**Tracked bomb disposal robot: product brief**

**Who needs it and why**
- Our disposal teams work in houses, stations and streets. They need a remote-controlled tracked robot with an arm and gripper, so that nobody walks up to a device.
- We build and repair our own field equipment: 30 robots a year.

**What it must do**
- Lift 20 kg in the gripper at full reach, at least 1.8 m ahead of the vehicle.
- Lift 100 kg slung from the arm when the arm is drawn in.
- Grip objects up to 150 mm across.
- Work to either side without turning the vehicle, and never tip itself over.
- Climb and descend stairs of up to 35°.
- Drive at 4 km/h or more on the level.
- Work for two hours on a charge, driving for a quarter of that time.
- Show the operator the way ahead, the surroundings and the work at the gripper.

**Limits**
- Width: 750 mm at most, for doorways.
- Folded for transport: 2.0 m long and 1.9 m high at most, to fit the van's bay.
- Mass: 400 kg at most, the rating of the van's ramps.
- Rain, spray and mud. No wading.

**Must fit**
- Our disruptor: 40 mm barrel, 3 kg, with a recoil of 15 kN for 2 ms. It must be ready beside the gripper.
- The van's 24 V, 20 A charger. Charging takes place in the vehicle, indoors.
- Control by radio, and by cable over at least 120 m where radio is jammed.

**Safety and service**
- One button on the robot stops all motion and firing.
- After a stop or a power loss, the arm and vehicle stay where they are.
- A dead robot can be towed away.
- Batteries can be changed without taking the arm off.

**Cost**
- €60,000 a robot, parts and labour, at 30 a year.

---

**What the brief asks of the structure**

I size for about 340 kg, or 3,340 N. At full reach the payload alone puts 196 N × 2.65 m = 520 N m on the shoulder. With the arm's own weight I estimate 1,130 N m. Stairs of 35° need 3,340 × sin 35° / 2 = 960 N of pull per track.

**1. Tracks that change shape**

Reaching ahead wants ground contact far forward. Stairs want a raised track nose. A fixed raised nose makes the vehicle longer, and separate flippers need more tracks and drives.

- Five wheels a side sit on a beam that hangs from two swing links; a sixth turns on the rear link's axle. With the beam fully forward, the first wheel is about 520 mm ahead of the shoulder. Drawn back, it leaves the idler ahead as a ramp of about 60°.
- The ground run is 5 × 190 = 950 mm, which always spans at least two stair nosings.
- Half the weight, 1,670 N, hangs up to 152 mm off the link's pivot, which takes 254 N m. The 4 kN actuator gives 800.
- The links are 15 mm steel and the beam is 25 mm 6061. Both fit in the 52 mm between hull and track, so the width is 681 mm over the wheel bolts.

**2. Drives sized for the level, overloaded on stairs**

- 150 rpm on an 84.5 mm pitch radius gives 4.8 km/h.
- Stairs take 960 N × 84.5 mm = 81 N m a side. Turning on the spot takes about the same at a friction of 0.7.
- A 750 W motor through 20:1 gives 45 N m continuously and 150 at peak. Motors that climb all day would be dead weight the rest of the time, so both duties are short-time.
- The track is rubber moulded round a bought steel cord ply. Two lugs share the pull: 480 N on 50 × 17 mm is 0.56 MPa.

**3. Heavy batteries, low in the hull**

A lithium pack would save mass, but the ramps allow 400 kg and the cost aim is tight. Two 90 Ah AGM batteries therefore lie under the turret.

- An estimated average of 28 A uses 56 Ah in two hours.
- The turret blocks the way up, so the batteries drop out on a belly tray.
- Charging indoors needs air: a 5 m³/h fan faces an open vent across the bay.

**4. A turret, and an arm that folds**

The telescope adds 600 mm. A fixed boom of equal reach, folded the same way, would make the robot about 2.4 m long; this one is about 1.8 m.

- *Slew:* 75 N m through 85:17 teeth gives about 350 N m after losses. Full load on a 15° cross slope takes 1,130 × sin 15° = 290.
- *Shoulder:* one 10 kN actuator on a 134 mm lever gives 1,340 N m with the arm fully lowered, against 1,130.
- *Elbow:* the shoulder actuator's eye takes the middle of the arm's cross shaft, so two 12 kN actuators run beside the boom. On the shortest lever they give 24 kN × 35 mm = 840 N m, against an estimated 640.
- *Cross shafts:* they are 30 mm 42CrMo4, tempered to yield at 850 MPa. The cradle's sees 12 kN × 60.5 mm / 2,650 mm³ = 274 MPa. The arm's also carries the shoulder actuator; with both loads opposed its middle sees at most (12 kN × 46 mm + 10 kN × 92 mm / 4) / 2,650 mm³ = 295 MPa. The fillets of the 20 mm stubs govern: 12 kN × 12.1 mm / 785 mm³ = 185 MPa, or about 330 with a notch factor of 1.8.

**5. A hexagonal telescope**

Round tubes would need a key against turning; hexagons of 70 and 54 mm across flats don't. At full stroke only 104 mm separates the two acetal guides. An estimated 530 N m then loads each with about 4 kN. The Tr20x4 screw pushes with 2.25 kN, so it still moves at a friction of 2.25 / 8 = 0.28.

**6. A head that survives the shot**

- *Recoil:* bolted rigidly, 15 kN acting 43 mm off the tilt axis would put 645 N m on a worm wheel limited to 320. On a slide, 30 N s throws barrel and slide (about 4.3 kg) back at 7 m/s. A buffer of 50 mm stroke takes the 105 J at about 2.5 kN, which leaves 108 N m.
- *Tilt:* 22 N m × 40 × 0.26 gives 229 N m even with a dry worm. The payload takes 160, which leaves 69 for the head's own weight with the disruptor on it. I estimate that moment at just under 60, so it passes by a small margin; weigh the parts to confirm it.
- *Wrist:* 15 N m × 42/20 gives about 30 N m after losses. 20 kg held 150 mm off centre takes 29, and the drive's short-time peak of 45 gives the margin.
- *Gripper:* half of the nut's 5.6 kN acts on each finger over 17.5 mm, and the tips are 116 mm out, so they press with 420 N. At a rubber friction of 0.5 that holds 420 N, against 196.

**7. One driver box, used four times**

Hull, turret, arm and nose each carry the same sealed three-motor box. Separate motor leads would overload the slip ring and the arm's loops. Instead, one eight-core trunk carries power, data, video and the firing line. Its cable runs in loops at shoulder, elbow and telescope.

The stop button opens the contactor and the relay, which cuts drives and firing. Cameras and radio stay on.

**How it is made, at 30 a year**

- *Hull:* laser-cut 5052, with a 6 mm belly folded four times between 10 mm sides, then TIG-welded. No form tools are needed.
- *Beams, tension arms, turret plate and cheeks:* routed from 6061 plate, so their profiles keep cutter-sized inside corners.
- *Swing links and arm:* cut plate and sawn stock, welded. The link hubs and the arm's boss are faced and bored after welding, which removes the distortion.
- *Blocks, shafts and wheels:* milled or turned. All 14 wheels are alike.
- *Turret and worm supports:* dowel holes are reamed through both pieces together, and the pieces stay marked sets.
- *Camera shell, dome, wrist cover and boom sleeves:* sintered PA12, because their hollow shapes would otherwise need moulds.
- *Tracks and finger pads:* the only moulded shapes.
- *Bought:* motors, actuators, slewing ring, slip ring, worm wheel, lead screw, buffer, bearings, batteries, switchgear, cameras, radio and a reel with 150 m of fibre.

**Assembly**

1. Weld and paint the hull. Fit studs, lamps and electronics, then raise the batteries from below.
2. Press each drive shaft and its bearings into the housing on the bench. Fit housings, motors and wiring.
3. Hang the beams; add tension arms, actuators, wheels, sprockets and tracks.
4. Bolt on the turret seat with its ring, the deck covers and the turret.
5. Pin on the lower arm and its actuator.
6. Build the boom on the bench, shim it into the fork, pin it and add the two elbow actuators.
7. Add nose, head and outside cables.

For towing, two quarter-turn hatches in the rear deck open over the brake releases.

**Check against the brief**

| Target | Verdict |
|---|---|
| 20 kg at 1.8 m ahead | Met by calculation: about 2.05 m with the beam fully forward. The load's resultant is 1,130 / 3,530 = 0.32 m ahead of the shoulder, behind the first wheel |
| 100 kg slung | Not yet met: the model has no sling eye, and the nose needs one sized for this load. The lift itself is met by calculation with the boom closed and the arm 39° forward: at most 1,410 N m against 1,760. Not with the arm level, so at 9.5 kN of thrust the controller stops any arm movement that would load the 10 kN shoulder actuator further. The load pin feels only the thrust's share along its flag, 0.6 with the arm fully lowered, so the controller divides its reading by that share, which follows from the arm's angle. Full reach takes 1,130 / 0.134 = 8.4 kN and the slung load 8.0, so both pass; the stop is to be tried |
| Grip 150 mm | Met: about 170 mm |
| Work to the sides, no tipping | Met only with shortened reach: at most 650 N m over the sides, 400 ahead with the beam drawn back and 740 to the rear with it forward, all less on a slope. The cut-offs are to be tested |
| 35° stairs | Torque met for short climbs; grip and balance to be tested |
| 4 km/h | Met: 4.8 |
| Two hours | To be tested |
| Operator's view | Not yet met in full: four cameras, but the boom's and the head's share one video line, so only one of them shows at a time, and at some wrist angles the far jaw is hidden. Question for the buyer: will that do, or must the trunk and slip ring gain a second video line, and the radio and reel carry both pictures? |
| Width 750 mm | Met: 681 |
| Folded 2.0 × 1.9 m | Met: about 1.8 × 1.7, cable loops and carrying cord included |
| 400 kg | Met by estimate: 340; to be weighed |
| Rain, spray, mud | To be tested |
| Disruptor | Fits; the buffer works at its 7 m/s limit, to be tested. Weigh barrel and slide first: below 4.3 kg they would be too fast, and the slide needs ballast |
| 24 V, 20 A charger | Met: 30 A socket and fuse |
| Radio, 120 m cable | Cable met: 150 m; radio range to be tested |
| Stop button | Met: it cuts all drives and firing |
| Holds still without power | Brakes or self-locking screws on every load-bearing joint; holding on stairs to be tested |
| Towing | Met: two tow eyes and hand-released brakes |
| Battery change | Met, but the vehicle must stand on ramps, and the front deck cover comes off to reach the leads |
| €60,000 | Not costed; parts and labour must be priced before release. AGM batteries, the repeated driver box and the hull without form tools serve it |

**Trade-offs I accept**

- The narrow base can't carry full reach sideways. The controller stops reach, lifting and slew at 650 N m of tipping moment over the sides, less on a slope.
- Full reach and the slung load also need the beam forward. Drawn back, the first wheel is only about 220 mm ahead of the shoulder. The full-reach resultant, at 0.32 m, then lies beyond it and could tip the robot. The controller therefore keeps the resultant 100 mm inside the end wheels, and stops reach, lifting, slew and the beam there. On a slope it adds the resultant's height × the slope's tangent. On the level, with the vehicle's own weight taken at the shoulder, that allows 0.12 × 3,340 = 400 N m ahead with the beam drawn back.
- To the rear, the vehicle without its arm adds an estimated 280 × 9.81 × 0.13 = 360 N m. With the beam forward, the last wheel is about 430 mm behind the shoulder, which leaves the arm 0.33 × 3,340 - 360 = 740 N m. Full reach to the rear, at (1,130 + 360) / 3,530 = 0.42 m, needs the beam drawn back, which puts that wheel at about 730 mm.
- The arm's supply is held to 20 A, so its joints can't all work at full load together.

**Next steps**

1. Weigh the robot to correct its estimated centre, program the tipping limits, and try them under load for each beam position and slope. Release waits for this.
2. Add the sling eye to the nose, program the shoulder's overload stop and try both with 100 kg. Release waits for this too.
3. Get the buyer's answer on the camera views. Release waits for this as well, because a second video line would change the trunk and slip ring. The model that follows doesn't have that line.
4. Price parts and labour against the €60,000. Release waits for this too.

design.py (build123d, millimetres) builds the pieces and their assembly, and ends with product, the parts list, where each made piece names the folder of its shop programs. Its other words: bodies: what moves as one, the first standing still; joins: how the copies of a body hold; joints: a tree, each at 0 in the pose drawn; stops: copies that meet at the end of a range; loops: pins that close a linkage; couples: gears, screws, belts and cables; springs: their two ends; cables: drawn only; order: each copy with the way it comes from, and how far; show: about six seconds of the product at work; yearly: how many are made in a year; spec: the ratings, loads, sizes and flows of such a product; drives: what moves each axis; tools: tool points with their payload; harnesses: wires and cables with their ends, holds and runs, cut to length; tolerances: datums, sizes and fits that matter, by piece. Part 1 of 6:

FILE: design.py
"""Tracked bomb disposal robot: variable-geometry tracks, turret, arm, telescopic boom and gripper.

x points to the rear, y to the vehicle's right, z up.
"""

import functools
import math
from collections import defaultdict, namedtuple
from contextlib import contextmanager

from build123d import *


# ---------------------------------------------------------------- hull
HULL_Y, SIDE_T, BELLY_T, BELLY_R = 185, 10, 6, 10
INNER_Y = HULL_Y - SIDE_T
NOSE_X, FRONT_X, REAR_X, TAIL_X = -405, -340, 660, 666
KEEL_Z, KEEL_X, KNEE_Z, NOSE_Z = 115, (-276, 520), (215, 235), 308  # nose and keel stay behind the tracks' ramp when a stair presses it in
FLOOR_Z = KEEL_Z + BELLY_T
RIM_Z, DECK_Z, SEAT_Z = 382, 394, 406
HATCH_Y, DECK_SCREW_Y = 155, 168
HATCHES = {"front": (-325, -215), "middle": (-155, 195), "rear": (250, 636)}
SEAT_X = (-180, 220)
SEAT_SCREWS = [(x, s * DECK_SCREW_Y) for x in (-165, -130, 170, 205) for s in (-1, 1)]
COVER_X = {"front": (NOSE_X, SEAT_X[0] - 2), "rear": (SEAT_X[1] + 2, TAIL_X)}
COVER_SCREW_ROWS, COVER_SCREWS_ACROSS = {"front": (-385, -198, 3), "rear": (236, 646, 6)}, 5  # first x, last x, rows
COVER_T, GASKET_T, GASKET_SQUEEZE = 6, 2, 0.3
COVER_Z = DECK_Z + GASKET_T - GASKET_SQUEEZE
TOP_Z = COVER_Z + COVER_T
BULKHEAD_X, BULKHEAD_T = (-255, 101), 12
BATTERY, BATTERY_X, BATTERY_POST = (168, 305, 210), (-161, 7), (55, 115)
BATTERY_GAP, BATTERY_PAD, RAIL = 4, (140, 25, 6), (15, 25)  # the foam pads are squeezed by a third
BAY_X, BAY_Y = (BULKHEAD_X[0] + BULKHEAD_T / 2, BULKHEAD_X[1] - BULKHEAD_T / 2), BATTERY[1] / 2 + BATTERY_GAP
BAY_SCREW_X, BAY_SCREW_Y, BAY_LAP = (-237, -157, -77, 3, 83), (-84, 0, 84), 15
BATTERY_Z = KEEL_Z - GASKET_T + GASKET_SQUEEZE
POST_H, FUSE_BOX_H, FUSE_BOX_STUDS = 8, 20, {"minus": (-232, 44), "plus": (-232, 78), "charge": (-232, 112)}
CLAMP_Z, CLAMP_SCREW_Y = BATTERY_Z + BATTERY[2] + BATTERY_GAP, 12
BAY_H = CLAMP_Z - FLOOR_Z
VENT_AT, VENT_D, VENT_BORE, FAN_SOCKET_X = (-130, 340), 50, 44, -225
SERVICE_AT, SERVICE_D, SERVICE_PCD, SERVICE_T = [(304, -96), (304, 96)], 90, 106, 5  # over the traction motors' brakes
STUD_BLOCK, BACKING_D, BACKING_T = (50, 20, 60), 70, 5
HANDLE_X, HANDLE_Z, HANDLE_D, LEG_T = (-300, 290), 476, 18, 5
TAIL_BAR, TAIL_BAR_D, TAIL_BAR_Y, MAST_Y, MAST_SEAT = (697, 440), 25, 266, 242, 25
LAMP, LAMP_Y, LAMP_Z, LAMP_SCREW_Y = (32, 108, 62), 68, 335, 36
GUARD_W, GUARD_Z, GUARD_OUT, GUARD_DROP, GUARD_R, GUARD_D = 122, 338, 44, 62, 22, 10
TOW_EYE_Y, TOW_EYE_Z = 120, 252
STOP_Z, ISOLATOR_Z, STOP_D, ISOLATOR_D = 352, 290, 22.5, 25
RAM_GLAND = (85, 255)
GUIDE_AT, GUIDE_LENGTH, GUIDE_SCREW_X, GUIDE_Y, GUIDE_W, GUIDE_TOP = (85, 358), 290, 123, 246, 17, 38

# electronics tray
TRAY_X, TRAY_Y, TRAY_T, FLOOR_BAR_T, MOUNT_H = (112, 490), 150, 6, 12, 15
MOUNT_X, MOUNT_Y = (262, 478), 137
TRAY_Z = FLOOR_Z + FLOOR_BAR_T + MOUNT_H + TRAY_T
MAIN_BOARD, MAIN_BOARD_AT, BOARD_T, PILLAR_H = (104, 144), (170, -72), 1.6, 10
MAIN_BOARD_HOLES = [(x, y) for x in (-47, 47) for y in (-67, 0, 67)]
MAIN_SOCKETS = {"drives": (45, 54), "arm": (-20, 33), "geometry": (-36, 40), "reel": (34, -16), "side camera": (34, -30), "radio": (34, -44),
                "rear camera": (26, -58), "traction": (19, -16), "stop": (-17, -61), "lamps": (-35, -61), "arm signals": (-24, 16),
                "return": (45, 33.5), "live": (27, 33.3)}
BRANCHES = {"geometry": {"+24V": "+24VGEO", "+12V": "+12VHULL"}, "traction": {"+12V": "+12VHULL"},  # a cable's nets as the main board calls them
            **{name: {net: net + name.split()[0].upper() for net in ("+12V", "VIDEO")} for name in ("arm signals", "rear camera", "side camera", "radio", "reel")}}
HULL_BOX_AT, CONTACTOR_AT, CONTROLLER_AT = (164, 80), (285, -70), (400, 0)
CONTACTOR_HOLES = [(0, -42), (0, 74)]
CONTROLLER_HOLES = [(x, y) for x in (-50, 50) for y in (-108, 108)]

# ---------------------------------------------------------------- running gear
TRACK_Y, TRACK_W, BELT_T, CLEAT_H, LUG_H, LUG_W, LUGS = 237, 90, 11, 14, 11, 50, 76
CORD_W, CORD_D, LUG_PLAY = 84, 1.2, 1
TRACK_MID = TRACK_Y + TRACK_W / 2
WHEEL_D, FLANGE_D, WHEEL_W, WHEEL_PITCH, WHEELS, WHEEL_BEARING_Z = 102, 125, 99, 190, 6, (3, 80)
WHEEL_Z = CLEAT_H + BELT_T + WHEEL_D / 2
WHEEL_X = [(k - (WHEELS - 1) / 2) * WHEEL_PITCH for k in range(WHEELS)]
IDLER, SPROCKET, SPROCKET_D, SPROCKET_TEETH, SPROCKET_HUB = (-388, 368), (575, 318), 158, 14, 62
LINK_Y, LINK_T, LINK_R, BUSH_FLANGE = 191, 15, 35, 2
BEAM_Y, BEAM_T = LINK_Y + LINK_T + BUSH_FLANGE, 25
FRONT_PIVOT, FRONT_KNEE, BEAM_PIVOT = (-308, 356), (-300, 205), (-430, WHEEL_Z)
JOURNAL_D, JOURNAL_SPIGOT, JOURNAL_SEAT, LINK_HUB_L, PIVOT_BUSH_L = 40, 37, 45, 60, 12
REAR_PIVOT = (WHEEL_X[-1], WHEEL_Z)
RAM_TAIL, RAM_NOSE = (422, 198), (-452, 160)
JACK, JACK_BLOCK, JACK_PAD_Z, JACK_STEM_D = (-368, 280), (20, 25), 345, 12
SPRING_D, SPRING_FITTED, SPRING_GIVE = 25, 33, 2.5
TENSION_BOLTS, TENSION_PLATE_Y = [(-318, 256), (-272, 293)], 312
HOUSING_Y, HOUSING_D, GEARBOX_PCD, DRIVE_BEARING_Y = INNER_Y - 10, 80, 110, (169, 208)
GEOMETRY_RANGE = (-12, 58)

# ---------------------------------------------------------------- turret
TURRET_X, TURRET_D, TURRET_Z, TURRET_T, SKIRT_T, SKIRT_Z, SKIRT_SCREWS = 20, 390, 505, 20, 2, 412, 8
SKIRT_GAP, TURRET_BOX_AT, RIM_SCREW_R, RIM_SCREW_ANGLES = 0.5, (128, 0), 184, (0, 30, 60, 90, 150, 240, 270, 300, 330)
SLEW_MODULE, SLEW_TEETH, PINION_TEETH, PINION_Z = 3, 85, 17, 416
RING_PCD, RING_BOLTS, HUB_PCD, HUB_BOLTS, RING_BORE, RING_TOP = 222, 12, 156, 8, 130, 451
SLIP_RING_D, SLIP_RING_PCD = 60, 76
RING_DOWEL_HOLE, RING_DOWEL_SLOT = 8.03, 10
PINION_R = SLEW_MODULE * (SLEW_TEETH + PINION_TEETH) / 2
SLEW_MOTOR_ANGLE, SENSOR_ANGLE, SLEW_MOTOR_PCD, SENSOR_PCD, DOME_PCD = 128, 218, 80, 48, 72
SENSOR_PILOT, SENSOR_SHAFT, SENSOR_FLAT, SENSOR_TEETH_Z, SENSOR_SCREW_Z = 10, 20, 4, (18, 30), 63  # the last two from the slew pinion's foot
SHOULDER, CHEEK_R, CHEEK_Y, CHEEK_T, CHEEK_SCREW_X = (0, 715), 75, 42, 20, (-45, 8, 60)
CHEEK_DOWEL_X, DOWEL_D, ROTOR_FLATS, ROTOR_FLOAT, BOOT_D, BOOT_PCD, BOOT_RING_T = (-20, 34), 8, (30, 22), 1.5, 62, 50, 3
FOOT, CLEVIS_Y, CLEVIS_X = (-130, 585), 32, (-36, 64)
KEEPER_L, KEEPER_LEAN = 40, 35  # the load pin's flag lies in line with the middle of the actuator's swing
CLEVIS_SCREWS, CLEVIS_DOWELS = [(x, y) for x in (-24, 50) for y in (-21, 21)], [(x, 0) for x in (-14, 40)]

# ---------------------------------------------------------------- lower arm: origin at the shoulder, z along the arm
ARM_LEAN, ARM_RANGE = 39, (-15, 95)
ARM_W, ARM_WALL, ARM_Z, ARM_BOSS_D, HEAD_PLATE_T = 80, 5, (-40, 605), 48, 12
TRUNNION, ELBOW = (-60, 640), (112, 712)
FORK_Y = ARM_W / 2 + HEAD_PLATE_T
ELBOW_RAM_Y, EYE_W, BIG_EYE_W = 92, 24, 32
CROSS_D, STUB_D, STUB_FILLET, CROSS_LOBE_R, EYE_WASHER_T = 30, 20, 1.5, 29, 4
DUCT_Z, DUCT_W, DUCT_H, ARM_BOX_AT = (270, 490), 50, 25, (90, 120)

# ---------------------------------------------------------------- boom: origin at the elbow, x toward the tail
BOOM_DROOP, ELBOW_RANGE, STROKE = 5.5, (-46, 54), 600
BOOM_Z, BOOM_AF, BOOM_WALL, BOOM_X = 58, 70, 4, (-400, 395)
BORE_AF = BOOM_AF - 2 * BOOM_WALL
SLIDER_AF, SLIDER_WALL, SLIDER_X, GUIDE_PLAY = 54, 6, (-456, 338), 0.3  # both tubes are cold-drawn, to 0.08 on their flats
CRADLE_TAIL, CRADLE_Y, CRADLE_T, CLAMP_X, CLAMP_W, CLAMP_SCREW_X = (452, -40), 26.5, 10, (95, 215), 40, 10
COLLAR_X, COLLAR, COLLAR_W, COLLAR_SCREW_Z, SADDLE_T = (-266, -175), (96, 90), 25, -33, 3
SADDLE_Y = COLLAR[0] / 2 + 0.1 + SADDLE_T
PINCH_Z, SLIT, LEVER_RISE, SLEEVE_SCREW_X, SLEEVE_SCREW_R, LIMITER_D = 56, 2, 20, -379, 38, 9
LENS_AT, BOOM_CAMERA_W = (-36, 104), 56  # it looks over the worm bridge and past its left side
FRONT_GUIDE_L, REAR_GUIDE_L, CARRIER_T, CARRIER_SPIGOT, CARRIER_AF, KEEPER_T = 40, 18, 6, 30, 53, 2
NUT_PCD, NUT_L, NUT_FLANGE, SCREW_LEAD, STOP_SCREW_R, COUPLING_PIN = 41, 20, 7, 4, 47.5, 10
THRUST_SPIGOT, THRUST_FLANGE, MOUNT_L, MOUNT_PCD = 20, 12, 40, 82
TAIL_D, TAIL_TUBE_X, TAIL_CAP_D, TAIL_END_X, RING_SCREW_X = 100, (250, 470), 110, 532, 8
BOOM_CAMERA_AT, BOOM_CAMERA, BOOM_CAMERA_Y = (-172, BOOM_Z + COLLAR[1] / 2 + SADDLE_T), (120, 162), (-100, -84, 42)
SHELL_FEET = [(x, y) for x in (-30, 25) for y in (-20, 20)]
SHELL_LID_SCREWS = [(x, z) for x in (-50, 50) for z in (40, 122)]
SHELL_LUG_Y, SHELL_LUG_Z, LANYARD_RISE = (-76, 30), BOOM_CAMERA[1] + 10, 100
BOOM_CAMERA_SCREWS = [(x, LENS_AT[1]) for x in (-28, 8)]

# ---------------------------------------------------------------- nose: origin at the tilt axis, x toward the tail
TILT_X, HEAD_HANG, TILT_RANGE = -522, 53, (-5, 175)
WORM_MODULE, WORM_TEETH, WORM_D = 2.5, 40, 30
WORM_Z = (WORM_MODULE * WORM_TEETH + WORM_D) / 2
WHEEL_PHASE = -90 - HEAD_HANG - BOOM_DROOP  # a tooth gap faces the worm
BLOCK_X, BLOCK_Z, WORM_FRONT_X, WORM_HALF = (62, 112), (-38, 102), -34, 22
BRIDGE_Y, BRIDGE_TOP, BRIDGE_SCREWS, WORM_CAP_T, SHIM_T = 23, 128, [(-12, 96), (12, 96)], 18, 0.5
NOSE_SCREWS = [(76, 32), (100, 32), (90, -27)]
WORM_CAP_SCREWS = [(x, y) for x in (86, 103) for y in (-13, 13)]
WORM_DOWEL_D, WORM_DOWEL_DEPTH, BRIDGE_DOWELS, CAP_DOWELS = 6, 10, [(70, 0), (105, 0)], [(-15, 107), (15, 107)]
TILT_MOTOR_SCREWS = [(y, WORM_Z + z) for y in (-22, 22) for z in (-22, 22)]
NOSE_BOX_AT = (84, 54)
NOSE_PEG_X, NOSE_CAP_Z, NOSE_CAP_PAD = 90, (-50, -39), 32
NOSE_CAP_RIB_W, NOSE_CAP_RIB_H = 40, 4  # between the screws' heads; it passes between the head plates
NOSE_CAP_SCREWS = [(NOSE_PEG_X + x, y) for x in (-14, 14) for y in (-29, 29)]

# ---------------------------------------------------------------- head: origin at the tilt axis, x toward the jaws
LINK_X, LINK_W, LINK_H, LINK_WALL, LINK_FACE = (135, 690), 50, 70, 5, -13
LINK_MID = LINK_FACE + LINK_H / 2
HEAD_BOLT_X, CAMERA_BOLT_X = (155, 197), (238, 272)
WHEEL_SCREW_PCD, TOOL_AT, TOOL_PINCH, FIRING_X, FIRING_SCREW_X = 61, (72, -43), (15, 39), 315, 58
SLIDE_X, SLIDE_Z, SLIDE_ROD_D, SLIDE_SPREAD, SLIDE_BUSH = (305, 385), -2, 16, 28, (20, 20)
SLIDE_BOLTS, RECOIL, BUFFER_D, BUFFER_L, BUFFER_HEAD, TOOL_CLAMP_W = [(317, 27), (373, 27)], 50, 25, 100, 14, 25
SLIDE_RODS, BUFFER_AT = [(TOOL_AT[0] + s * SLIDE_SPREAD, SLIDE_Z) for s in (-1, 1)], (TOOL_AT[0], SLIDE_Z)
SLIDE_ROD_L = 1 + BUFFER_L + RECOIL + BUFFER_HEAD
TOOL_CLAMP_X = (SLIDE_X[0] - TOOL_CLAMP_W / 2, SLIDE_X[0] + SLIDE_ROD_L + TOOL_CLAMP_W / 2)
HEAD_CAMERA_AT, HEAD_CAMERA_SWING = (222, -235), 40  # from the wrist's axis, in a plane swung to the left so that it sees past the roll motor
CAMERA_FOOT_Y, CAMERA_SCREW_X, CAMERA_ARM_T = 39, (12, 36), 6
WRIST_Z, WRIST_X, WRIST_BOLT_X, WRIST_PLATE_T, WRIST_COVER_X = -62, (620, 690), (636, 674), 8, 500
ROLL_MODULE, ROLL_TEETH, ROLL_PINION_TEETH, WRIST_MOTOR_PCD, GEAR_ROOM = 1.5, 42, 20, 35, 38
ROLL_OFFSET = ROLL_MODULE * (ROLL_TEETH + ROLL_PINION_TEETH) / 2
WRIST_SCREWS = [(s * y, z) for y, z in ((28, 39), (27, -34)) for s in (-1, 1)]
FINGER_PIVOT, FINGER_LEVER, FINGER_T, FINGER_L, FINGER_SWING, FINGER_OPEN = (30, 33), 19, 15, 116, 46, 23
JAW_X, PAD_T, PAD_R, PAD_SQUEEZE = (36, 87, 105), 3, 5, 0.5  # where the lining begins, the hook's root, and its tip
GRIP_NUT, THRUST_T, GRIP_STOP_T, WRIST_STEP = (28, 38), 4, 4, 42.5
TOOL_POINT_X = WRIST_X[1] + FINGER_PIVOT[0] + 92
HEAD_CAMERA_AIM = math.degrees(math.atan2(-HEAD_CAMERA_AT[1], TOOL_POINT_X - HEAD_CAMERA_AT[0]))

# ---------------------------------------------------------------- linear actuators: origin in the rear eye, z toward the rod
Ram = namedtuple("Ram", "closed stroke tube eye_d rod_eye_d eye_w gearbox motor_at motor_d motor_end rod_d")
TRACK_RAM = Ram(623, 300, 570, 16, 16, EYE_W, 25, (78, 0), 68, 265, 28)
SHOULDER_RAM = Ram(501, 300, 445, 25, CROSS_D, BIG_EYE_W, 42, (-38, -60), 66, 205, 30)
ELBOW_RAM = Ram(406, 230, 380, STUB_D, STUB_D, EYE_W, 22, (78, 0), 58, 210, 24)

# ---------------------------------------------------------------- driver boxes and rear deck
BOX, BOX_FLOOR, BOX_BOARD_Z, LID_T, BOX_SCREW_X = (126, 92, 26), 4, 10, 4, 20
LID_FOAM_T, LID_LAND, LID_CORNER = 3, 2, 17  # the lid seats on four corner lands and squeezes the foam by a third
LID_SCREWS = [(x, y) for x in (-57, 57) for y in (-40, 40)]
DRIVER_BOARD, DRIVER_BOARD_HOLES = (114, 80), [(x, y) for x in (-52, 52) for y in (-22, 22)]
PORTS = {"A": (-32, 28), "B": (0, 28), "C": (32, 28), "in": (-32, -27), "aux": (0, -27), "out": (32, -27)}
PORT_KINDS = {"A": "M12 power 6", "B": "M12 power 6", "C": "M12 power 6", "in": "M17 8", "aux": "M12 5", "out": "M17 8"}
SPARE_PORTS = {"hull": ("B", "aux", "out")}
SOCKET_PINS = {"M12 power 6": [(-2, -3, 1.6), (2, -3, 1.6), (3.8, 0.4, 1), (1.5, 3.4, 1), (-1.5, 3.4, 1), (-3.8, 0.4, 1)],  # x, y, drill
               "M12 5": [(1.8, 1.8, 1), (-1.8, 1.8, 1), (-1.8, -1.8, 1), (1.8, -1.8, 1), (0, 0, 1)],
               "M17 8": [(-2.6, -3.6, 2.2), (2.6, -3.6, 2.2), (5.4, 0.2, 1), (4.2, 3.2, 1), (1.6, 5.1, 1), (-4.2, 3.2, 1), (-5.4, 0.2, 1), (-1.6, 5.1, 1)]}
SOCKET_H, PLUG_GRIP, LID_Z = 28, 7, BOX[2] + LID_LAND
FRAME_X, FRAME_Y, FRAME_Z, FRAME_T = (548, 660), 152, 585, 4
PEDESTAL_D, PEDESTAL_Z = 50, 655  # the tilted cameras pan clear above the radio
CHARGE_AT = (565, 24)
PAN_HEADS = {"rear": (598, -102, PEDESTAL_Z), "side": (420, 135, PEDESTAL_Z)}
PAN_PCD, PAN_TILT_Z, PLATFORM_Z, PLATFORM_SCREWS = 66, 60, 50, 96
RADIO_AT, RADIO_SCREW_Y, REEL_AT, REEL_SCREW_Y, REEL_Z = (600, 62), 45, (455, -68), 40, 92
DECK_SOCKETS = {"rear camera": (322, -18), "radio": (358, -18), "side camera": (322, 18), "reel": (358, 18)}

# ---------------------------------------------------------------- cables and their clips; a clip's loop lies to the left of its screw
MAINS_D, WRAPPED_D, TRUNK_D, DRIVE_D, SIGNAL_D, CHARGE_D, CLIP_T, CLIP_TAB = 12, 11, 9, 7, 5.5, 5, 1.6, 8
TRUNK_PINS = ("+24V", "GND", "+12V", "CANH", "CANL", "VIDEO", "VRET", "FIRE")  # video has a twisted pair, grounded only at the camera
DRIVE_PINS = ("M1", "M2", "+3V3", "POS", "GND", "BRAKE")
SIGNAL_PINS = ("VIDEO", "+12V", "GND", "CANH", "CANL")  # pins 2 to 5 as CiA 303 has them on an M12 socket
DECK_PINS = (*SIGNAL_PINS, "+24VDECK")
Clip = namedtuple("Clip", "at up along d")
LAMP_CLIP = Clip((0, -140, BAY_H), (0, 0, 1), (-1, 0, 0), DRIVE_D)
BATTERY_CLIPS = {f"battery {name}": Clip((0, y, BAY_H), (0, 0, 1), (1, 0, 0), d)
                 for name, y, d in (("minus", 36, MAINS_D), ("plus", 72, MAINS_D), ("charge", 124, CHARGE_D))}
TURRET_CLIPS = {"shoulder lead": Clip((-10, -165, 0), (0, 0, 1), (1, 0, 0), DRIVE_D),
                "slew lead": Clip((40, 105, 0), (0, 0, 1), (1, 0, 0), DRIVE_D),
                "load pin lead": Clip((-5, 103, 0), (0, 0, 1), (-1, 0, 0), SIGNAL_D),
                "sensor lead": Clip((-10, -105, 0), (0, 0, 1), (1, 0, 0), SIGNAL_D)}
ARM_CLIPS = {"trunk low": Clip((20, ARM_W / 2, 380), (0, 1, 0), (0, 0, 1), WRAPPED_D),
             "trunk high": Clip((-26, ARM_W / 2, 486), (0, 1, 0), (-1, 0, 0.6), WRAPPED_D),
             "right elbow low": Clip((-15, ARM_W / 2, 330), (0, 1, 0), (0, 0, 1), DRIVE_D),
             "right elbow high": Clip((-28, ARM_W / 2, 420), (0, 1, 0), (-0.3, 0, 1), DRIVE_D),
             "left elbow low": Clip((26, -ARM_W / 2, 260), (0, -1, 0), (0, 0, 1), DRIVE_D),
             "left elbow high": Clip((20, -ARM_W / 2, 470), (0, -1, 0), (-0.3, 0, 1), DRIVE_D),
             "telescope duct": Clip((ARM_W / 2, -20, 512), (1, 0, 0), (0, 0, -1), DRIVE_D),
             "camera duct": Clip((ARM_W / 2, 20, 512), (1, 0, 0), (0, 0, 1), SIGNAL_D)}
CLAMP_CLIP = Clip((0, -14, -72), (0, 0, -1), (-1, 0, 0), DRIVE_D)
SADDLE_CLIP = Clip((COLLAR_X[0], SADDLE_Y, COLLAR_SCREW_Z), (0, 1, 0), (0.3, 0, 1), WRAPPED_D)
TILT_MOTOR_CLIP = Clip((36, 6, -78), (1, 0, 0), (0, -1, 0.4), WRAPPED_D)
HEAD_CLIPS = {"grip lead": Clip((340, -LINK_W / 2, 32), (0, -1, 0), (1, 0, 0), DRIVE_D),
              "roll lead": Clip((340, -LINK_W / 2, 2), (0, -1, 0), (1, 0, 0), DRIVE_D)}

# ================================================================ features that the pieces share
X, Y, Z = Vector(1, 0, 0), Vector(0, 1, 0), Vector(0, 0, 1)
CUT = Mode.SUBTRACT
PITCH = {3: 0.5, 4: 0.7, 5: 0.8, 6: 1, 8: 1.25, 10: 1.5, 12: 1.75, 16: 2}
CLEAR = {3: 3.4, 4: 4.5, 5: 5.5, 6: 6.6, 8: 9, 10: 11, 12: 13.5, 16: 16.5}
PRESS, RUN = 0.05, 0.05  # a pressed shaft is so much larger than its hole, a running one so much smaller
SEAT, BUSH_PRESS = 0.02, 0.06  # interference of a C3 bearing's outer ring (half of it on a turning shaft), and of a bronze bush
TUBE_PLAY, END_FLOAT = 0.2, 0.3  # against a drawn tube, and along a pivot
BACKLASH = 0.08  # of the module
PEEL_T, WELD_BEVEL = 1.5, 3  # a laminated shim as fitted, half of what it is sold with; the groove of a weld that is dressed flush

SHEET_ALU, ALU, HARD_ALU = "aluminium 5052-H32", "aluminium 6061-T6", "aluminium 7075-T6"
STEEL, ALLOY, STAINLESS = "structural steel S355", "alloy steel 42CrMo4", "stainless steel 303"
BRONZE, ACETAL, NYLON = "phosphor bronze", "acetal (POM)", "PA12"
GREEN, DARK, SLATE, OLIVE = "#2c4526 paint", "#2b2e2d paint", "#474f58 plastic", "#5d5e4c paint"
ANODISED, BLACK, RUBBER = "#34383a anodised aluminium", "#242626 plastic", "#3a3d3e rubber"

PIECES, NAMES, BLANKS, HOLES, OUTLETS, BUILDING = {}, {}, {}, defaultdict(list), defaultdict(dict), []
Bore = namedtuple("Bore", "kind at way d depth through sink")


def listed(name, entry):
    """Builds a piece once for each set of sizes, and enters it in the list of pieces with its threads."""
    def wrap(function):
        @functools.cache
        @functools.wraps(function)
        def build(*sizes):
            title = name.format(*sizes)
            PIECES[title] = {key: v.format(*sizes) if isinstance(v, str) else v for key, v in entry.items()}
            BUILDING.append(title)
            part = function(*sizes)
            NAMES[id(part)] = BUILDING.pop()
            return part
        return build
    return wrap


def made(name, material, finish, **words):
    return listed(name, {"folder": name.lower().replace(" ", "_"), "material": material, "finish": finish, **words})


def bought(name, sold_as, **words):
    return listed(name, {"bought": sold_as, **words})


def polar(r, degrees, about=(0, 0)):
    return about[0] + r * math.cos(math.radians(degrees)), about[1] + r * math.sin(math.radians(degrees))


def circle_of(pcd, count, first=0, about=(0, 0)):
    return [polar(pcd / 2, first + 360 * k / count, about) for k in range(count)]


def shifted(points, by):
    return [(p[0] + by[0], p[1] + by[1], *p[2:]) for p in points]


def less(point, origin):
    return (point[0] - origin[0], point[1] - origin[1], *point[2:])


def outline(points, r=0):
    """A polygon with rounded corners; a third number is that corner's own radius."""
    corners = []
    for k, point in enumerate(points):
        a, b, c = (Vector(*p[:2]) for p in (points[k - 1], point, points[(k + 1) % len(points)]))
        radius = point[2] if len(point) > 2 else r
        u, v = (a - b).normalized(), (c - b).normalized()
        half = math.radians(u.get_angle(v)) / 2
        run, rise = radius / math.tan(half), radius / math.sin(half) - radius
        corners.append((b + u * run, b + (u + v).normalized() * rise, b + v * run) if radius else (b,))
    edges = []
    for last, corner in zip(corners[-1:] + corners, corners):
        if (corner[0] - last[-1]).length > 1e-6:
            edges.append(Edge.make_line(last[-1], corner[0]))
        if len(corner) == 3:
            edges.append(Edge.make_three_point_arc(*corner))
    return Face(Wire(edges))


def rect(x0, x1, y0, y1, r=0):
    return outline([(x0, y0), (x1, y0), (x1, y1), (x0, y1)], r)


def pad(w, h, r=0, at=(0, 0)):
    return rect(at[0] - w / 2, at[0] + w / 2, at[1] - h / 2, at[1] + h / 2, r)


def disc(d, at=(0, 0)):
    return Face(Wire.make_circle(d / 2, Plane((*at, 0))))


def hexagon(across_flats, r=0):
    return outline(circle_of(across_flats / math.cos(math.pi / 6), 6), r)


def tangents(circles):
    """The straight runs of a band laid anticlockwise round circles (x, y, r)."""
    runs = []
    for (x0, y0, r0), (x1, y1, r1) in zip(circles, circles[1:] + circles[:1]):
        out = math.degrees(math.atan2(y1 - y0, x1 - x0) - math.acos((r0 - r1) / math.hypot(x1 - x0, y1 - y0)))
        runs.append((polar(r0, out, (x0, y0)), polar(r1, out, (x1, y1)), out))
    return runs


def band(circles):
    runs, edges = tangents(circles), []
    for (x, y, r), before, after in zip(circles, runs[-1:] + runs, runs):
        crown = polar(r, before[2] + (after[2] - before[2]) % 360 / 2, (x, y))
        edges += [Edge.make_three_point_arc(before[1], crown, after[0]), Edge.make_line(*after[:2])]
    return edges


def lobes(*circles):
    """The outline round circles (x, y, r), given anticlockwise."""
    return Face(Wire(band(circles)))


def gear(module, teeth):
    """Involute teeth of 20 degrees, the first on +x."""
    pitch, pressure = module * teeth / 2, math.radians(20)
    base, tip, root = pitch * math.cos(pressure), pitch + module, pitch - 1.25 * module
    start = max(base, root)
    radii = [start + (tip - start) * f for f in (0, 0.15, 0.4, 0.7, 1)]

    def half(r):
        roll = math.acos(min(base / r, 1))
        return math.degrees((math.pi / 2 - BACKLASH) / teeth + math.tan(pressure) - pressure - math.tan(roll) + roll)

    edges, step = [], 360 / teeth
    for a in (k * step for k in range(teeth)):
        for s in (-1, 1):
            flank = [polar(r, a + s * half(r)) for r in radii]
            edges += [Edge.make_three_point_arc(*flank[:3]), Edge.make_three_point_arc(*flank[2:])]
            if start > root:
                edges.append(Edge.make_line(polar(root, a + s * half(start)), flank[0]))
        edges.append(Edge.make_three_point_arc(*(polar(tip, a + s * half(tip)) for s in (-1, 0, 1))))
        edges.append(Edge.make_three_point_arc(*(polar(root, a + b) for b in (half(start), step / 2, step - half(start)))))
    return Face(Wire(edges))


def plan(sketch, z0, z1, mode=Mode.ADD):
    """Extrudes a sketch in (x, y) from z0 to z1."""
    extrude(Plane.XY.offset(z0) * sketch, z1 - z0, dir=Z, mode=mode)


def side(sketch, y0, y1, mode=Mode.ADD):
    """Extrudes a sketch in (x, z) from y0 to y1."""
    extrude(Plane.XZ.offset(-y0) * sketch, y1 - y0, dir=Y, mode=mode)


def across(sketch, x0, x1, mode=Mode.ADD):
    """Extrudes a sketch in (y, z) from x0 to x1."""
    extrude(Plane.YZ.offset(x0) * sketch, x1 - x0, dir=X, mode=mode)


def spun(points, at=(0, 0, 0), way=Z, mode=Mode.ADD):
    """Revolves a half section of (radius, height) about an axis."""
    revolve(Plane(at, z_dir=way).location * (Plane.XZ * outline(points)), Axis(at, way), mode=mode)


def turned(z0, *steps, bore=(), edge=0.5, stock=0, at=(0, 0, 0), way=Z, mode=Mode.ADD):
    """Revolves steps (diameter, up to z) from z0, with a bore given likewise; outer corners get a lead-in chamfer, larger by the stock left on the ends."""
    def stairs(rows):
        return [(d / 2, z) for (d, top), low in zip(rows, [z0] + [row[1] for row in rows]) for z in (low, top)]
    corners, points = stairs(steps) + stairs(bore or [(0, steps[-1][1])])[::-1], []
    for k, corner in enumerate(corners):
        a, b, c = (Vector(*p) for p in (corners[k - 1], corner, corners[(k + 1) % len(corners)]))
        if edge and b.X and (b - a).cross(c - b).Z > 0 and min((a - b).length, (c - b).length) > 2.5 * edge:
            leg = edge + stock * (b.Y in (z0, steps[-1][1]))
            points += [tuple(b + (p - b).normalized() * leg)[:2] for p in (a, c)]
        else:
            points.append(corner)
    spun(points, at, way, mode)


def strip(path, t, r):
    """The section of a sheet that lies to the left of a path, bent with inside radius r."""
    points = [Vector(*p) for p in path]
    normals = [Z.cross(b - a).normalized() for a, b in zip(points, points[1:])]
    pairs = list(zip(normals[:1] + normals, normals + normals[-1:]))
    other = [p + (m + n) * (t / (1 + m.dot(n))) for p, (m, n) in zip(points, pairs)]

    def rounded(run, hand):
        return [(p.X, p.Y, 0 if m == n else r + t * (hand * m.cross(n).Z > 0)) for p, (m, n) in zip(run, pairs)]
    return outline(rounded(points, 1) + rounded(other, -1)[::-1])


def on_x(x, points):
    return [(x, y, z) for y, z in points]


def on_y(y, points):
    return [(x, y, z) for x, z in points]


def on_z(z, points):
    return [(x, y, z) for x, y in points]


def thread(d, start, end, male=False, pitch=None):
    PIECES[BUILDING[-1]].setdefault("threads", []).append(
        {"male": male, "d": d, "pitch": pitch or PITCH[d], "from": list(start), "to": list(end)})


def holes(part, kind, points, way, d, depth, through, sink=0):
    """Cuts holes from points along way, and keeps the hole table and the blank for the shop."""
    BLANKS.setdefault(BUILDING[-1], part.part)
    r = d / 2
    mouth = [(sink / 2, 0), (r, sink / 2 - r)] if sink else [(r, 0)]
    floor = [(r, depth), (0, depth + (0.6 * r if kind in ("drill", "ream") and not through else 0))]
    if kind == "tap" and not through:
        core, deep = (d - PITCH[d]) / 2, depth + 2.5 * PITCH[d]
        floor = [(r, depth), (core, depth), (core, deep), (0, deep + 0.6 * core)]
    if kind == "ream" and through:
        floor = [(r, depth - 0.5), (r + 0.5, depth), (0, depth)]
    cutter = Solid.revolve(Plane.XZ * outline([(0, 0), *mouth, *floor]), 360, Axis.Z)
    add([Plane(at, z_dir=way).location * cutter for at in points], mode=CUT)
    for at in points:
        HOLES[BUILDING[-1]].append(Bore(kind, Vector(at), way, d, depth, through, sink))
        if kind == "tap":
            thread(d, at, Vector(at) + way * depth)


def drill(part, points, way, d, depth, through=True, sink=0):
    holes(part, "drill", points, way, d, depth, through, sink)


def tap(part, points, way, d, depth, through=False):
    holes(part, "tap", points, way, d, depth, through)


def ream(part, points, way, d, depth, through=True, bevel=0.5):
    holes(part, "ream", points, way, d, depth, through, d + 2 * bevel)  # with a lead-in at each mouth


def counterbore(part, points, way, d, depth):
    holes(part, "flat", points, way, d, depth, False)


def countersink(part, points, way, m, depth):
    drill(part, points, way, CLEAR[m], depth, sink=2.24 * m)  # takes an ISO 10642 head flush


def clip_holes(part, clips, depth, through=False):
    for clip in clips:
        tap(part, [clip.at], -Vector(clip.up), 5, depth, through)


def keep_blank(part):
    """What follows is cut on another machine."""
    BLANKS[BUILDING[-1]] = part.part


# ================================================================ standard parts
HEX_KEY = {3: 2.5, 4: 3, 5: 4, 6: 5, 8: 6, 10: 8}
SPANNER = {5: 8, 6: 10, 8: 13, 10: 16, 12: 18, 16: 24}
BEARINGS = {"6004": (20, 27, 42, 12), "6005": (25, 32, 47, 12), "6202": (15, 21.4, 35, 11),  # bore, inner ring, outside, width
            "6206": (30, 40, 62, 16), "30202": (15, 23, 35, 12), "32004": (20, 29, 42, 15)}


def shank(d, length):
    return [(0, -length), (d / 2 - 0.5, -length), (d / 2, 0.5 - length)]


@bought("Cap screw M{0}x{1}", "ISO4762 M{0}x{1}")
def make_cap_screw(d, length):
    r = {3: 5.5, 4: 7, 5: 8.5, 6: 10, 8: 13, 10: 16}[d] / 2
    with BuildPart() as p:
        spun([*shank(d, length), (d / 2, 0), (r, 0), (r, 0.9 * d), (0.9 * r, d), (0, d)])
        plan(hexagon(HEX_KEY[d]), 0.45 * d, d, CUT)
    return p.part


@bought("Button screw M{0}x{1}", "ISO7380 M{0}x{1}")
def make_button_screw(d, length):
    r, high = {4: 7.6, 5: 9.5, 6: 10.5, 8: 14}[d] / 2, 0.55 * d
    with BuildPart() as p:
        spun([*shank(d, length), (d / 2, 0), (r, 0), (r, 0.15 * high), (0.9 * r, 0.4 * high), (0.48 * r, high), (0, high)])
        plan(hexagon({4: 2.5, 5: 3, 6: 4, 8: 5}[d]), 0.35 * high, high, CUT)
    return p.part


@bought("Countersunk screw M{0}x{1}", "ISO10642 M{0}x{1}")
def make_countersunk_screw(d, length):
    with BuildPart() as p:
        spun([*shank(d, length), (d / 2, -0.62 * d), (1.12 * d, 0), (0, 0)])
        plan(hexagon({5: 3, 6: 4, 8: 5}[d]), -0.4 * d, 0, CUT)
    return p.part


@bought("Set screw M{0}x{1}", "ISO4026 M{0}x{1}")
def make_set_screw(d, length):
    with BuildPart() as p:
        spun([*shank(d, length), (d / 2, 0), (0, 0)])
        plan(hexagon(d / 2), -d / 2, 0, CUT)
    return p.part


@bought("Hexagon bolt M{0}x{1}", "ISO4017 M{0}x{1}")
def make_hexagon_bolt(d, length):
    with BuildPart() as p:
        spun([*shank(d, length), (d / 2, 0), (0, 0)])
        plan(hexagon(SPANNER[d]), 0, 0.64 * d)
    return p.part


@bought("Flange bolt M{0}x{1}", "hexagon flange bolt DIN 6921 M{0}x{1}", material="stainless steel 304", finish="stainless steel")
def make_flange_bolt(d, length):
    r, flats, high = {10: (11.1, 15, 9.2), 12: (13.3, 16, 11.5)}[d]
    with BuildPart() as p:
        spun([*shank(d, length), (d / 2, 0), (r, 0), (r, 1.6), (flats / 2 - 1, 3.6), (0, 3.6)])
        plan(hexagon(flats), 1, high)
        thread(d, (0, 0, 0), (0, 0, -length), male=True)
    return p.part


@bought("Nut M{0}", "ISO4032 M{0}")
def make_nut(d):
    high = {10: 8.4, 16: 14.8}[d]
    with BuildPart() as p:
        plan(hexagon(SPANNER[d]), 0, high)
        plan(disc(d), 0, high, CUT)
    return p.part


@bought("Lock nut M{0}", "ISO7040 M{0}")
def make_lock_nut(d):
    flats, high = {5: (4.7, 6.2), 6: (5.2, 7), 10: (8.4, 11.4)}[d]
    with BuildPart() as p:
        plan(hexagon(SPANNER[d]), 0, flats)
        spun([(0, flats), (0.47 * SPANNER[d], flats), (0.4 * SPANNER[d], high), (0, high)])
        plan(disc(d), 0, high, CUT)
    return p.part


@bought("Bonded seal M6", "bonded seal M6, a steel ring with an NBR lip", material="stainless steel 304", finish="blackened steel")
def make_bonded_seal():
    with BuildPart() as p:
        plan(disc(11) - disc(6), 0, 1)
    return p.part


@bought("Dowel {0}x{1}", "ISO2338 {0}x{1}")
def make_dowel(d, length):
    with BuildPart() as p:
        turned(0, (d, length))
    return p.part


@bought("Tapping screw 4.2x{0}", "TAPPING 4.2x{0}")
def make_tapping_screw(length):
    with BuildPart() as p:
        spun([(0, -length), (2.1, 3 - length), (2.1, 0), (4, 0), (4, 3, 1.5), (0, 3)])
        for recess in (pad(4, 1), pad(1, 4)):
            plan(recess, 1.2, 3, CUT)
    return p.part


def bearing_ring(number, ring):
    bore, race, outside, width = BEARINGS[number]
    inner, outer = (bore, race) if ring == "inner" else (race + 0.1, outside)
    turned(0, (outer, width), bore=[(inner, width)], edge=0.3)


@bought("Bearing {0} {1} ring", "BEARING {0}")
def make_bearing(number, ring):
    with BuildPart() as p:
        bearing_ring(number, ring)
    return p.part


@bought("Drive bearing {0} {1} ring", "sealed ball bearing {0}-2RS C3", material="bearing steel 100Cr6", finish="steel")
def make_drive_bearing(number, ring):
    with BuildPart() as p:
        bearing_ring(number, ring)
    return p.part


@bought("Taper bearing {0} {1} ring", "sealed tapered roller bearing {0}", material="bearing steel 100Cr6", finish="steel")
def make_taper_bearing(number, ring):
    with BuildPart() as p:
        bearing_ring(number, ring)
    return p.part


@bought("Circlip {0}", "circlip DIN 471 for a {0} mm shaft", material="spring steel", finish="blackened steel", flexible=True)
def make_circlip(d):
    groove, outside, t = {25: (23.9, 30, 1.2), 30: (28.6, 37, 1.5), 40: (37.5, 49, 1.75), 80: (76.5, 91, 2.5)}[d]
    with BuildPart() as p:
        turned(0, (outside, t), bore=[(groove, t)], edge=0)
        plan(rect(0, outside, -2, 2), 0, t, CUT)
    return p.part


@bought("Shim {0}x{1}", "laminated shim ring {0} x {1} x 3, peeled in steps of 0.05 at assembly", material="stainless steel 304", finish="steel")
def make_shim(bore, outside):
    with BuildPart() as p:
        plan(disc(outside) - disc(bore + 0.1), 0, PEEL_T)
    return p.part


@bought("Eye washer", "hardened washer DIN 6340 10.5 x 28 x 4", material="steel C45", finish="zinc steel")
def make_eye_washer():
    with BuildPart() as p:
        turned(0, (28, EYE_WASHER_T), bore=[(10.5, EYE_WASHER_T)])
    return p.part


@bought("Clamping lever", "adjustable clamping lever 95 long, steel stud M8 x 40", material="steel C45", finish="black paint", grams=120)
def make_clamping_lever():
    with BuildPart() as p:
        spun([*shank(8, 40), (4, 0), (7, 0), (7, 7), (9.5, 9), (9.5, 24, 2), (0, 24)])
        side(outline([(0, 12, 0), (95, 34), (94, 41), (0, 23, 0)], 3), -6, 6)
        thread(8, (0, 0, 0), (0, 0, -40), male=True)
    return p.part


@bought("Key {0}x{1}x{2}", "parallel key DIN 6885 A {0}x{1}x{2}", material="steel C45", finish="steel")
def make_key(w, h, length):
    with BuildPart() as p:
        across(pad(w, length, w / 2), 0, h)
    return p.part


@bought("Shaft seal", "double-lip shaft seal 36x62x7 NBR", material="rubber NBR", finish="black rubber")
def make_shaft_seal():
    with BuildPart() as p:
        spun([(31, 0), (31, 7), (18, 7), (18, 2), (20, 2), (20, 5), (29, 5), (29, 0)])
    return p.part


@bought("Tow eye", "eye bolt DIN 580 M10", material="steel C45", finish="blackened steel")
def make_tow_eye():
    with BuildPart() as p:
        spun([*shank(10, 17), (5, 0), (12.5, 0), (12.5, 3), (7, 9), (0, 9)])
        with Locations(Pos(0, 0, 24) * Rot(90, 0, 0)):
            Torus(17.5, 5)
        thread(10, (0, 0, 0), (0, 0, -17), male=True)
    return p.part


def outlet(name, point, way, by="lead", d=12, length=8, threaded=True):
    """The gland of a bought unit's own lead, or its socket."""
    turned(-4, (d, length), at=point, way=way)
    if by != "lead":
        turned(length - 7, (d - 3, length), edge=0, at=point, way=way, mode=CUT)
    if by in ("M12 5", "M12 8") and threaded:
        thread(d, Vector(point) + way * length, Vector(point) + way * (length - PLUG_GRIP), male=True, pitch=1)
    OUTLETS[BUILDING[-1]][name] = (by, Vector(point) + way * length, way)


@bought("Cable clip {0}", "rubber-lined P-clip DIN 3016 for {0} mm cable, M5", material="stainless steel 304", finish="black rubber")
def make_cable_clip(d):
    loop = (CLIP_TAB + d / 2, CLIP_T + d / 2)
    with BuildPart() as p:
        plan(rect(-6, 6, -6, loop[0], 2) - disc(5.3), 0, CLIP_T)
        across(disc(d + 2 * CLIP_T - 0.1, loop), -6, 6)
        across(disc(d, loop), -6, 6, CUT)
    return p.part


@bought("Deck socket", "sealed panel feed-through M12 8-pin, M16x1.5 thread", material="brass C360", finish="nickel")
def make_deck_socket():
    with BuildPart() as p:
        plan(disc(16), -COVER_T, 0)
        plan(hexagon(20), 0, 4)
        outlet("outside", (0, 0, 4), Z, "M12 8", length=10)
        outlet("inside", (0, 0, -COVER_T), -Z, "M12 8", length=10, threaded=False)
        thread(16, (0, 0, 0), (0, 0, -COVER_T), male=True, pitch=1.5)
    return p.part


@bought("Charge socket", "sealed charging socket 2-pole 30 A with cap, M16x1.5 thread", finish=BLACK, grams=70)
def make_charge_socket():
    with BuildPart() as p:
        turned(-COVER_T, (16, 0), (24, 14), (28, 28), edge=0)
        plan(hexagon(27), 0, 5)
        outlet("inside", (0, 0, -COVER_T), -Z, "M17 2", d=14, length=10)
        thread(16, (0, 0, 0), (0, 0, -COVER_T), male=True, pitch=1.5)
    return p.part


def vent_hood():
    """Its mouth, of 13 cm2, faces down."""
    r, drop, deep, wall = VENT_D / 2 + 6, 44, 30, 3
    turned(-17, (VENT_D, 0), edge=0)
    plan(outline([(-r, -drop, 0), (r, -drop, 0), (r, r), (-r, r)], r - 1), 0, deep)
    plan(outline([(wall - r, -drop, 0), (r - wall, -drop, 0), (r - wall, r - wall), (wall - r, r - wall)], r - wall - 1), wall, deep - wall, CUT)
    plan(disc(VENT_BORE), -17, wall, CUT)
    thread(VENT_D, (0, 0, 0), (0, 0, -17), male=True, pitch=1.5)


@bought("Battery vent", "open hooded vent M50x1.5 with spray baffle and flame gauze, 13 cm2 free", material="PA6", finish=GREEN, grams=50)
def make_battery_vent():
    with BuildPart() as p:
        vent_hood()
    return p.part


@bought("Battery fan", "hooded battery vent fan M50x1.5, 24 V 2 W brushless, Ex IIC, 5 m3/h; it starts above 26 V and runs on for an hour", finish=GREEN, grams=110)
def make_battery_fan():
    """Draws air across the batteries whenever they are on charge; IEC 62485-2 asks 0.43 m3/h, and the hydrogen stays under 0.1%."""
    with BuildPart() as p:
        vent_hood()
        plan(rect(-6, 6, 12, VENT_BORE / 2 + 1, 1), -29, -5)
        outlet("lead", (6, 17.5, -23.5), X, d=8, length=5)
    return p.part


SERVICE_SOLD = "inspection hatch for a 90 mm hole, quarter-turn lid on an O-ring, IP67"


@bought("Service hatch", SERVICE_SOLD, material="PA6", finish=BLACK)
def make_service_hatch():
    with BuildPart() as p:
        turned(-COVER_T, (SERVICE_D - 0.6, 0), (SERVICE_PCD + 12, SERVICE_T), bore=[(SERVICE_D - 6, 1), (SERVICE_D, SERVICE_T)])
        drill(p, on_z(SERVICE_T, circle_of(SERVICE_PCD, 4, 45)), -Z, CLEAR[4], SERVICE_T)
    return p.part


@bought("Service lid", SERVICE_SOLD, material="PA6", finish=BLACK)
def make_service_lid():
    with BuildPart() as p:
        turned(-COVER_T, (SERVICE_D - 6, 1), (SERVICE_D, SERVICE_T), bore=[(SERVICE_D - 12, 1), (0, SERVICE_T)], edge=0)
        side(outline([(-30, SERVICE_T, 0), (30, SERVICE_T, 0), (26, SERVICE_T + 9), (-26, SERVICE_T + 9)], 3), -3, 3)
    return p.part


@bought("Spiral gland", "cable gland M16x1.5 IP68 with kink guard", material="PA6", finish="#6b6650 plastic", grams=14)
def make_spiral_gland():
    ribs = [step for k in range(6) for step in ((12, 23 + 6 * k), (17 - k / 2, 26 + 6 * k))]
    with BuildPart() as p:
        turned(-10, (16, 0), (15, 6), (21, 20), *ribs, bore=[(DRIVE_D, ribs[-1][1])], edge=0)
        plan(hexagon(22) - disc(12), 0, 4)
        thread(16, (0, 0, 0), (0, 0, -10), male=True, pitch=1.5)
    return p.part


def gland_holes(part, points, way, depth, d=16):
    holes(part, "gland", points, way, d, depth, True)
    for at in points:
        thread(d, at, Vector(at) + way * depth, pitch=1.5)

# ================================================================ hull
@made("Hull side", SHEET_ALU, GREEN)
def make_hull_side():
    land = TAIL_X - REAR_X  # stands past the belly, for the fillet weld
    profile = [(NOSE_X, RIM_Z, 0), (NOSE_X, NOSE_Z), (FRONT_X - land, KNEE_Z[0] - 2), (KEEL_X[0] - 3, KEEL_Z - land),
               (KEEL_X[1] + 2, KEEL_Z - land), (TAIL_X, KNEE_Z[1] - 3), (TAIL_X, RIM_Z, 0)]
    with BuildPart() as p:
        side(outline(profile, 15), 0, SIDE_T)
        side(disc(VENT_D + 0.5, VENT_AT), 0, SIDE_T, CUT)
        ream(p, on_y(0, [SPROCKET]), Y, HOUSING_D + 0.3, SIDE_T)  # with room for the pull of the welds
        drill(p, on_y(0, circle_of(GEARBOX_PCD, 4, 45, SPROCKET)), Y, CLEAR[8], SIDE_T)
        drill(p, on_y(0, [FRONT_PIVOT, RAM_TAIL]), Y, CLEAR[16], SIDE_T)
        tap(p, on_y(0, circle_of(2 * GUIDE_SCREW_X, 2, 0, GUIDE_AT)), Y, 6, SIDE_T, through=True)
        gland_holes(p, on_y(0, [RAM_GLAND]), Y, SIDE_T)
    return p.part


RAIL_Y = BAY_Y + RAIL[0] / 2
BAY_SCREWS = [(x, s * RAIL_Y) for x in BAY_SCREW_X for s in (-1, 1)] + [(x, y) for x in BULKHEAD_X for y in BAY_SCREW_Y]


def battery_bay(lap=0):
    """The opening in the belly through which the batteries are lowered, with the tracks on two ramps"""
    return rect(BAY_X[0] - lap, BAY_X[1] + lap, -BAY_Y - lap, BAY_Y + lap, 6)


@made("Hull belly", SHEET_ALU, GREEN)
def make_hull_belly():
    path = [(FRONT_X, RIM_Z), (FRONT_X, KNEE_Z[0]), (KEEL_X[0], KEEL_Z), (KEEL_X[1], KEEL_Z), (REAR_X, KNEE_Z[1]), (REAR_X, RIM_Z)]
    lamps = [(s * LAMP_Y, LAMP_Z) for s in (-1, 1)]
    with BuildPart() as p:
        side(strip(path, BELLY_T, BELLY_R), -INNER_Y, INNER_Y)
        plan(battery_bay(), KEEL_Z, FLOOR_Z, CUT)
        for lamp in lamps:
            across(disc(12, lamp), FRONT_X, FRONT_X + BELLY_T, CUT)
            for screw in circle_of(2 * LAMP_SCREW_Y, 2, 0, lamp):
                across(disc(CLEAR[6], screw), FRONT_X, FRONT_X + BELLY_T, CUT)
        for d, z in ((STOP_D, STOP_Z), (ISOLATOR_D, ISOLATOR_Z)):
            across(disc(d, (0, z)), REAR_X - BELLY_T, REAR_X, CUT)
        drill(p, [(REAR_X, s * TOW_EYE_Y, TOW_EYE_Z) for s in (-1, 1)], -X, CLEAR[10], BELLY_T)
        drill(p, on_z(KEEL_Z, BAY_SCREWS), Z, CLEAR[6], BELLY_T)
    return p.part


def screw_frame(first, last, rows):
    """Evenly spaced screws all round a cover."""
    n = COVER_SCREWS_ACROSS - 1
    return [(first + (last - first) * i / (rows - 1), DECK_SCREW_Y * (2 * k / n - 1))
            for i in range(rows) for k in range(n + 1) if i in (0, rows - 1) or k in (0, n)]


COVER_SCREWS = {which: screw_frame(*rows) for which, rows in COVER_SCREW_ROWS.items()}
SERVICE_SCREWS = [screw for centre in SERVICE_AT for screw in circle_of(SERVICE_PCD, 4, 45, centre)]


def hatch(which):
    return rect(*HATCHES[which], -HATCH_Y, HATCH_Y, 10)


@made("Hull rim", SHEET_ALU, GREEN)
def make_hull_rim():
    t = DECK_Z - RIM_Z
    with BuildPart() as p:
        plan(rect(NOSE_X, TAIL_X, -HULL_Y, HULL_Y, 2), 0, t)
        for which in HATCHES:
            plan(hatch(which), 0, t, CUT)
        tap(p, on_z(t, SEAT_SCREWS), -Z, 8, t, through=True)
        tap(p, on_z(t, COVER_SCREWS["front"] + COVER_SCREWS["rear"]), -Z, 6, t, through=True)
    return p.part


@made("Bulkhead", SHEET_ALU, GREEN)
def make_bulkhead():
    high = BAY_H
    with BuildPart() as p:
        across(outline([(-INNER_Y, 10), (10 - INNER_Y, 0), (INNER_Y - 10, 0), (INNER_Y, 10), (INNER_Y, high), (-INNER_Y, high)]),
               -BULKHEAD_T / 2, BULKHEAD_T / 2)
        across(rect(-118, 118, 35, high - 35, 25), -BULKHEAD_T / 2, BULKHEAD_T / 2, CUT)
        for s in (-1, 1):  # ways for the track actuators' cables
            across(pad(64, 60, 10, (s * INNER_Y, RAM_GLAND[1] - FLOOR_Z)), -BULKHEAD_T / 2, BULKHEAD_T / 2, CUT)
        tap(p, [(0, s * CLAMP_SCREW_Y, high) for s in (-1, 1)], -Z, 6, 14)
        tap(p, [(0, y, 0) for y in BAY_SCREW_Y], Z, 6, 14)
        clip_holes(p, [LAMP_CLIP, *BATTERY_CLIPS.values()], 10)
    return p.part


@made("Floor bar", ALU, GREEN)
def make_floor_bar():
    with BuildPart() as p:
        side(rect(-12.5, 12.5, 0, FLOOR_BAR_T), -TRAY_Y, TRAY_Y)
        tap(p, [(0, s * MOUNT_Y, FLOOR_BAR_T) for s in (-1, 1)], -Z, 6, FLOOR_BAR_T, through=True)
    return p.part


@made("Battery rail", ALU, GREEN)
def make_battery_rail():
    with BuildPart() as p:
        across(rect(-RAIL[0] / 2, RAIL[0] / 2, 0, RAIL[1]), BAY_X[0] + 1, BAY_X[1] - 1)
        tap(p, [(x, 0, 0) for x in BAY_SCREW_X], Z, 6, 14)
    return p.part


def bay_sheet(t):
    plan(battery_bay(BAY_LAP), -t, 0)
    for screw in BAY_SCREWS:
        plan(disc(CLEAR[6], screw), -t, 0, CUT)


@made("Battery tray", SHEET_ALU, GREEN)
def make_battery_tray():
    with BuildPart() as p:
        bay_sheet(BELLY_T)
    return p.part


@made("Tray gasket", "rubber EPDM", "black rubber")
def make_tray_gasket():
    with BuildPart() as p:
        bay_sheet(GASKET_T)
        plan(battery_bay(), -GASKET_T, 0, CUT)
    return p.part


@made("Battery pad", "foam", "black rubber")
def make_battery_pad():
    with BuildPart() as p:
        plan(pad(*BATTERY_PAD[:2], 2), 0, BATTERY_PAD[2])
    return p.part


@made("Stud block", ALU, GREEN)
def make_stud_block():
    """Fills the corner of side, nose and rim, and takes the link stud's thread."""
    (length, t, high), (front, top) = STUD_BLOCK, less((FRONT_X + BELLY_T, RIM_Z), FRONT_PIVOT)
    with BuildPart() as p:
        side(rect(front, front + length, top - high, top), -t / 2, t / 2)
        tap(p, [(0, -t / 2, 0)], Y, 16, t, through=True)
    return p.part


@made("Backing washer", STEEL, "zinc steel")
def make_backing_washer():
    with BuildPart() as p:
        plan(disc(BACKING_D) - disc(CLEAR[16]), 0, BACKING_T)
    return p.part


@made("Jack block", ALU, GREEN)
def make_jack_block():
    with BuildPart() as p:
        side(pad(*JACK_BLOCK), HULL_Y - BEAM_Y - BEAM_T / 2, BEAM_T / 2)
        tap(p, [(0, 0, JACK_BLOCK[1] / 2)], -Z, 10, JACK_BLOCK[1], through=True)
    return p.part


@made("Handle leg", SHEET_ALU, DARK)
def make_handle_leg():
    with BuildPart() as p:
        side(lobes((0, 0, 12), (42, RIM_Z - HANDLE_Z - 4, 14)), -LEG_T / 2, LEG_T / 2)
        side(disc(CLEAR[8]), -LEG_T / 2, LEG_T / 2, CUT)
    return p.part


@made("Handle bar", ALU, ANODISED)
def make_handle_bar():
    with BuildPart() as p:
        side(disc(HANDLE_D), -HULL_Y, HULL_Y)
        for s in (-1, 1):
            tap(p, [(0, s * HULL_Y, 0)], Y * -s, 8, 18)
    return p.part


@made("Tail bracket", SHEET_ALU, DARK)
def make_tail_bracket():
    with BuildPart() as p:
        side(lobes((0, 0, 26), (-78, -58, 10), (-44, -92, 10)), -LEG_T / 2, LEG_T / 2)
        side(disc(TAIL_BAR_D + 0.4), -LEG_T / 2, LEG_T / 2, CUT)
    return p.part


@made("Tail bar", ALU, DARK)
def make_tail_bar():
    with BuildPart() as p:
        side(disc(TAIL_BAR_D), -TAIL_BAR_Y, TAIL_BAR_Y)
        side(disc(TAIL_BAR_D - 10), -TAIL_BAR_Y, TAIL_BAR_Y, CUT)
    return p.part


@made("Lamp guard", SHEET_ALU, "#a9aca2 paint")
def make_lamp_guard():
    y = GUARD_W / 2
    with BuildPart() as p:
        with BuildLine() as path:
            for s in (-1, 1):
                Line((0, s * y, 0), (GUARD_R - GUARD_OUT, s * y, 0))
                TangentArc((GUARD_R - GUARD_OUT, s * y, 0), (-GUARD_OUT, s * y, -GUARD_R), tangent=-X)
                Line((-GUARD_OUT, s * y, -GUARD_R), (-GUARD_OUT, s * y, GUARD_R - GUARD_DROP))
                TangentArc((-GUARD_OUT, s * y, GUARD_R - GUARD_DROP), (-GUARD_OUT, s * (y - GUARD_R), -GUARD_DROP), tangent=-Z)
            Line((-GUARD_OUT, GUARD_R - y, -GUARD_DROP), (-GUARD_OUT, y - GUARD_R, -GUARD_DROP))
        sweep(Plane.YZ * disc(GUARD_D, (-y, 0)), path.wire())
    return p.part
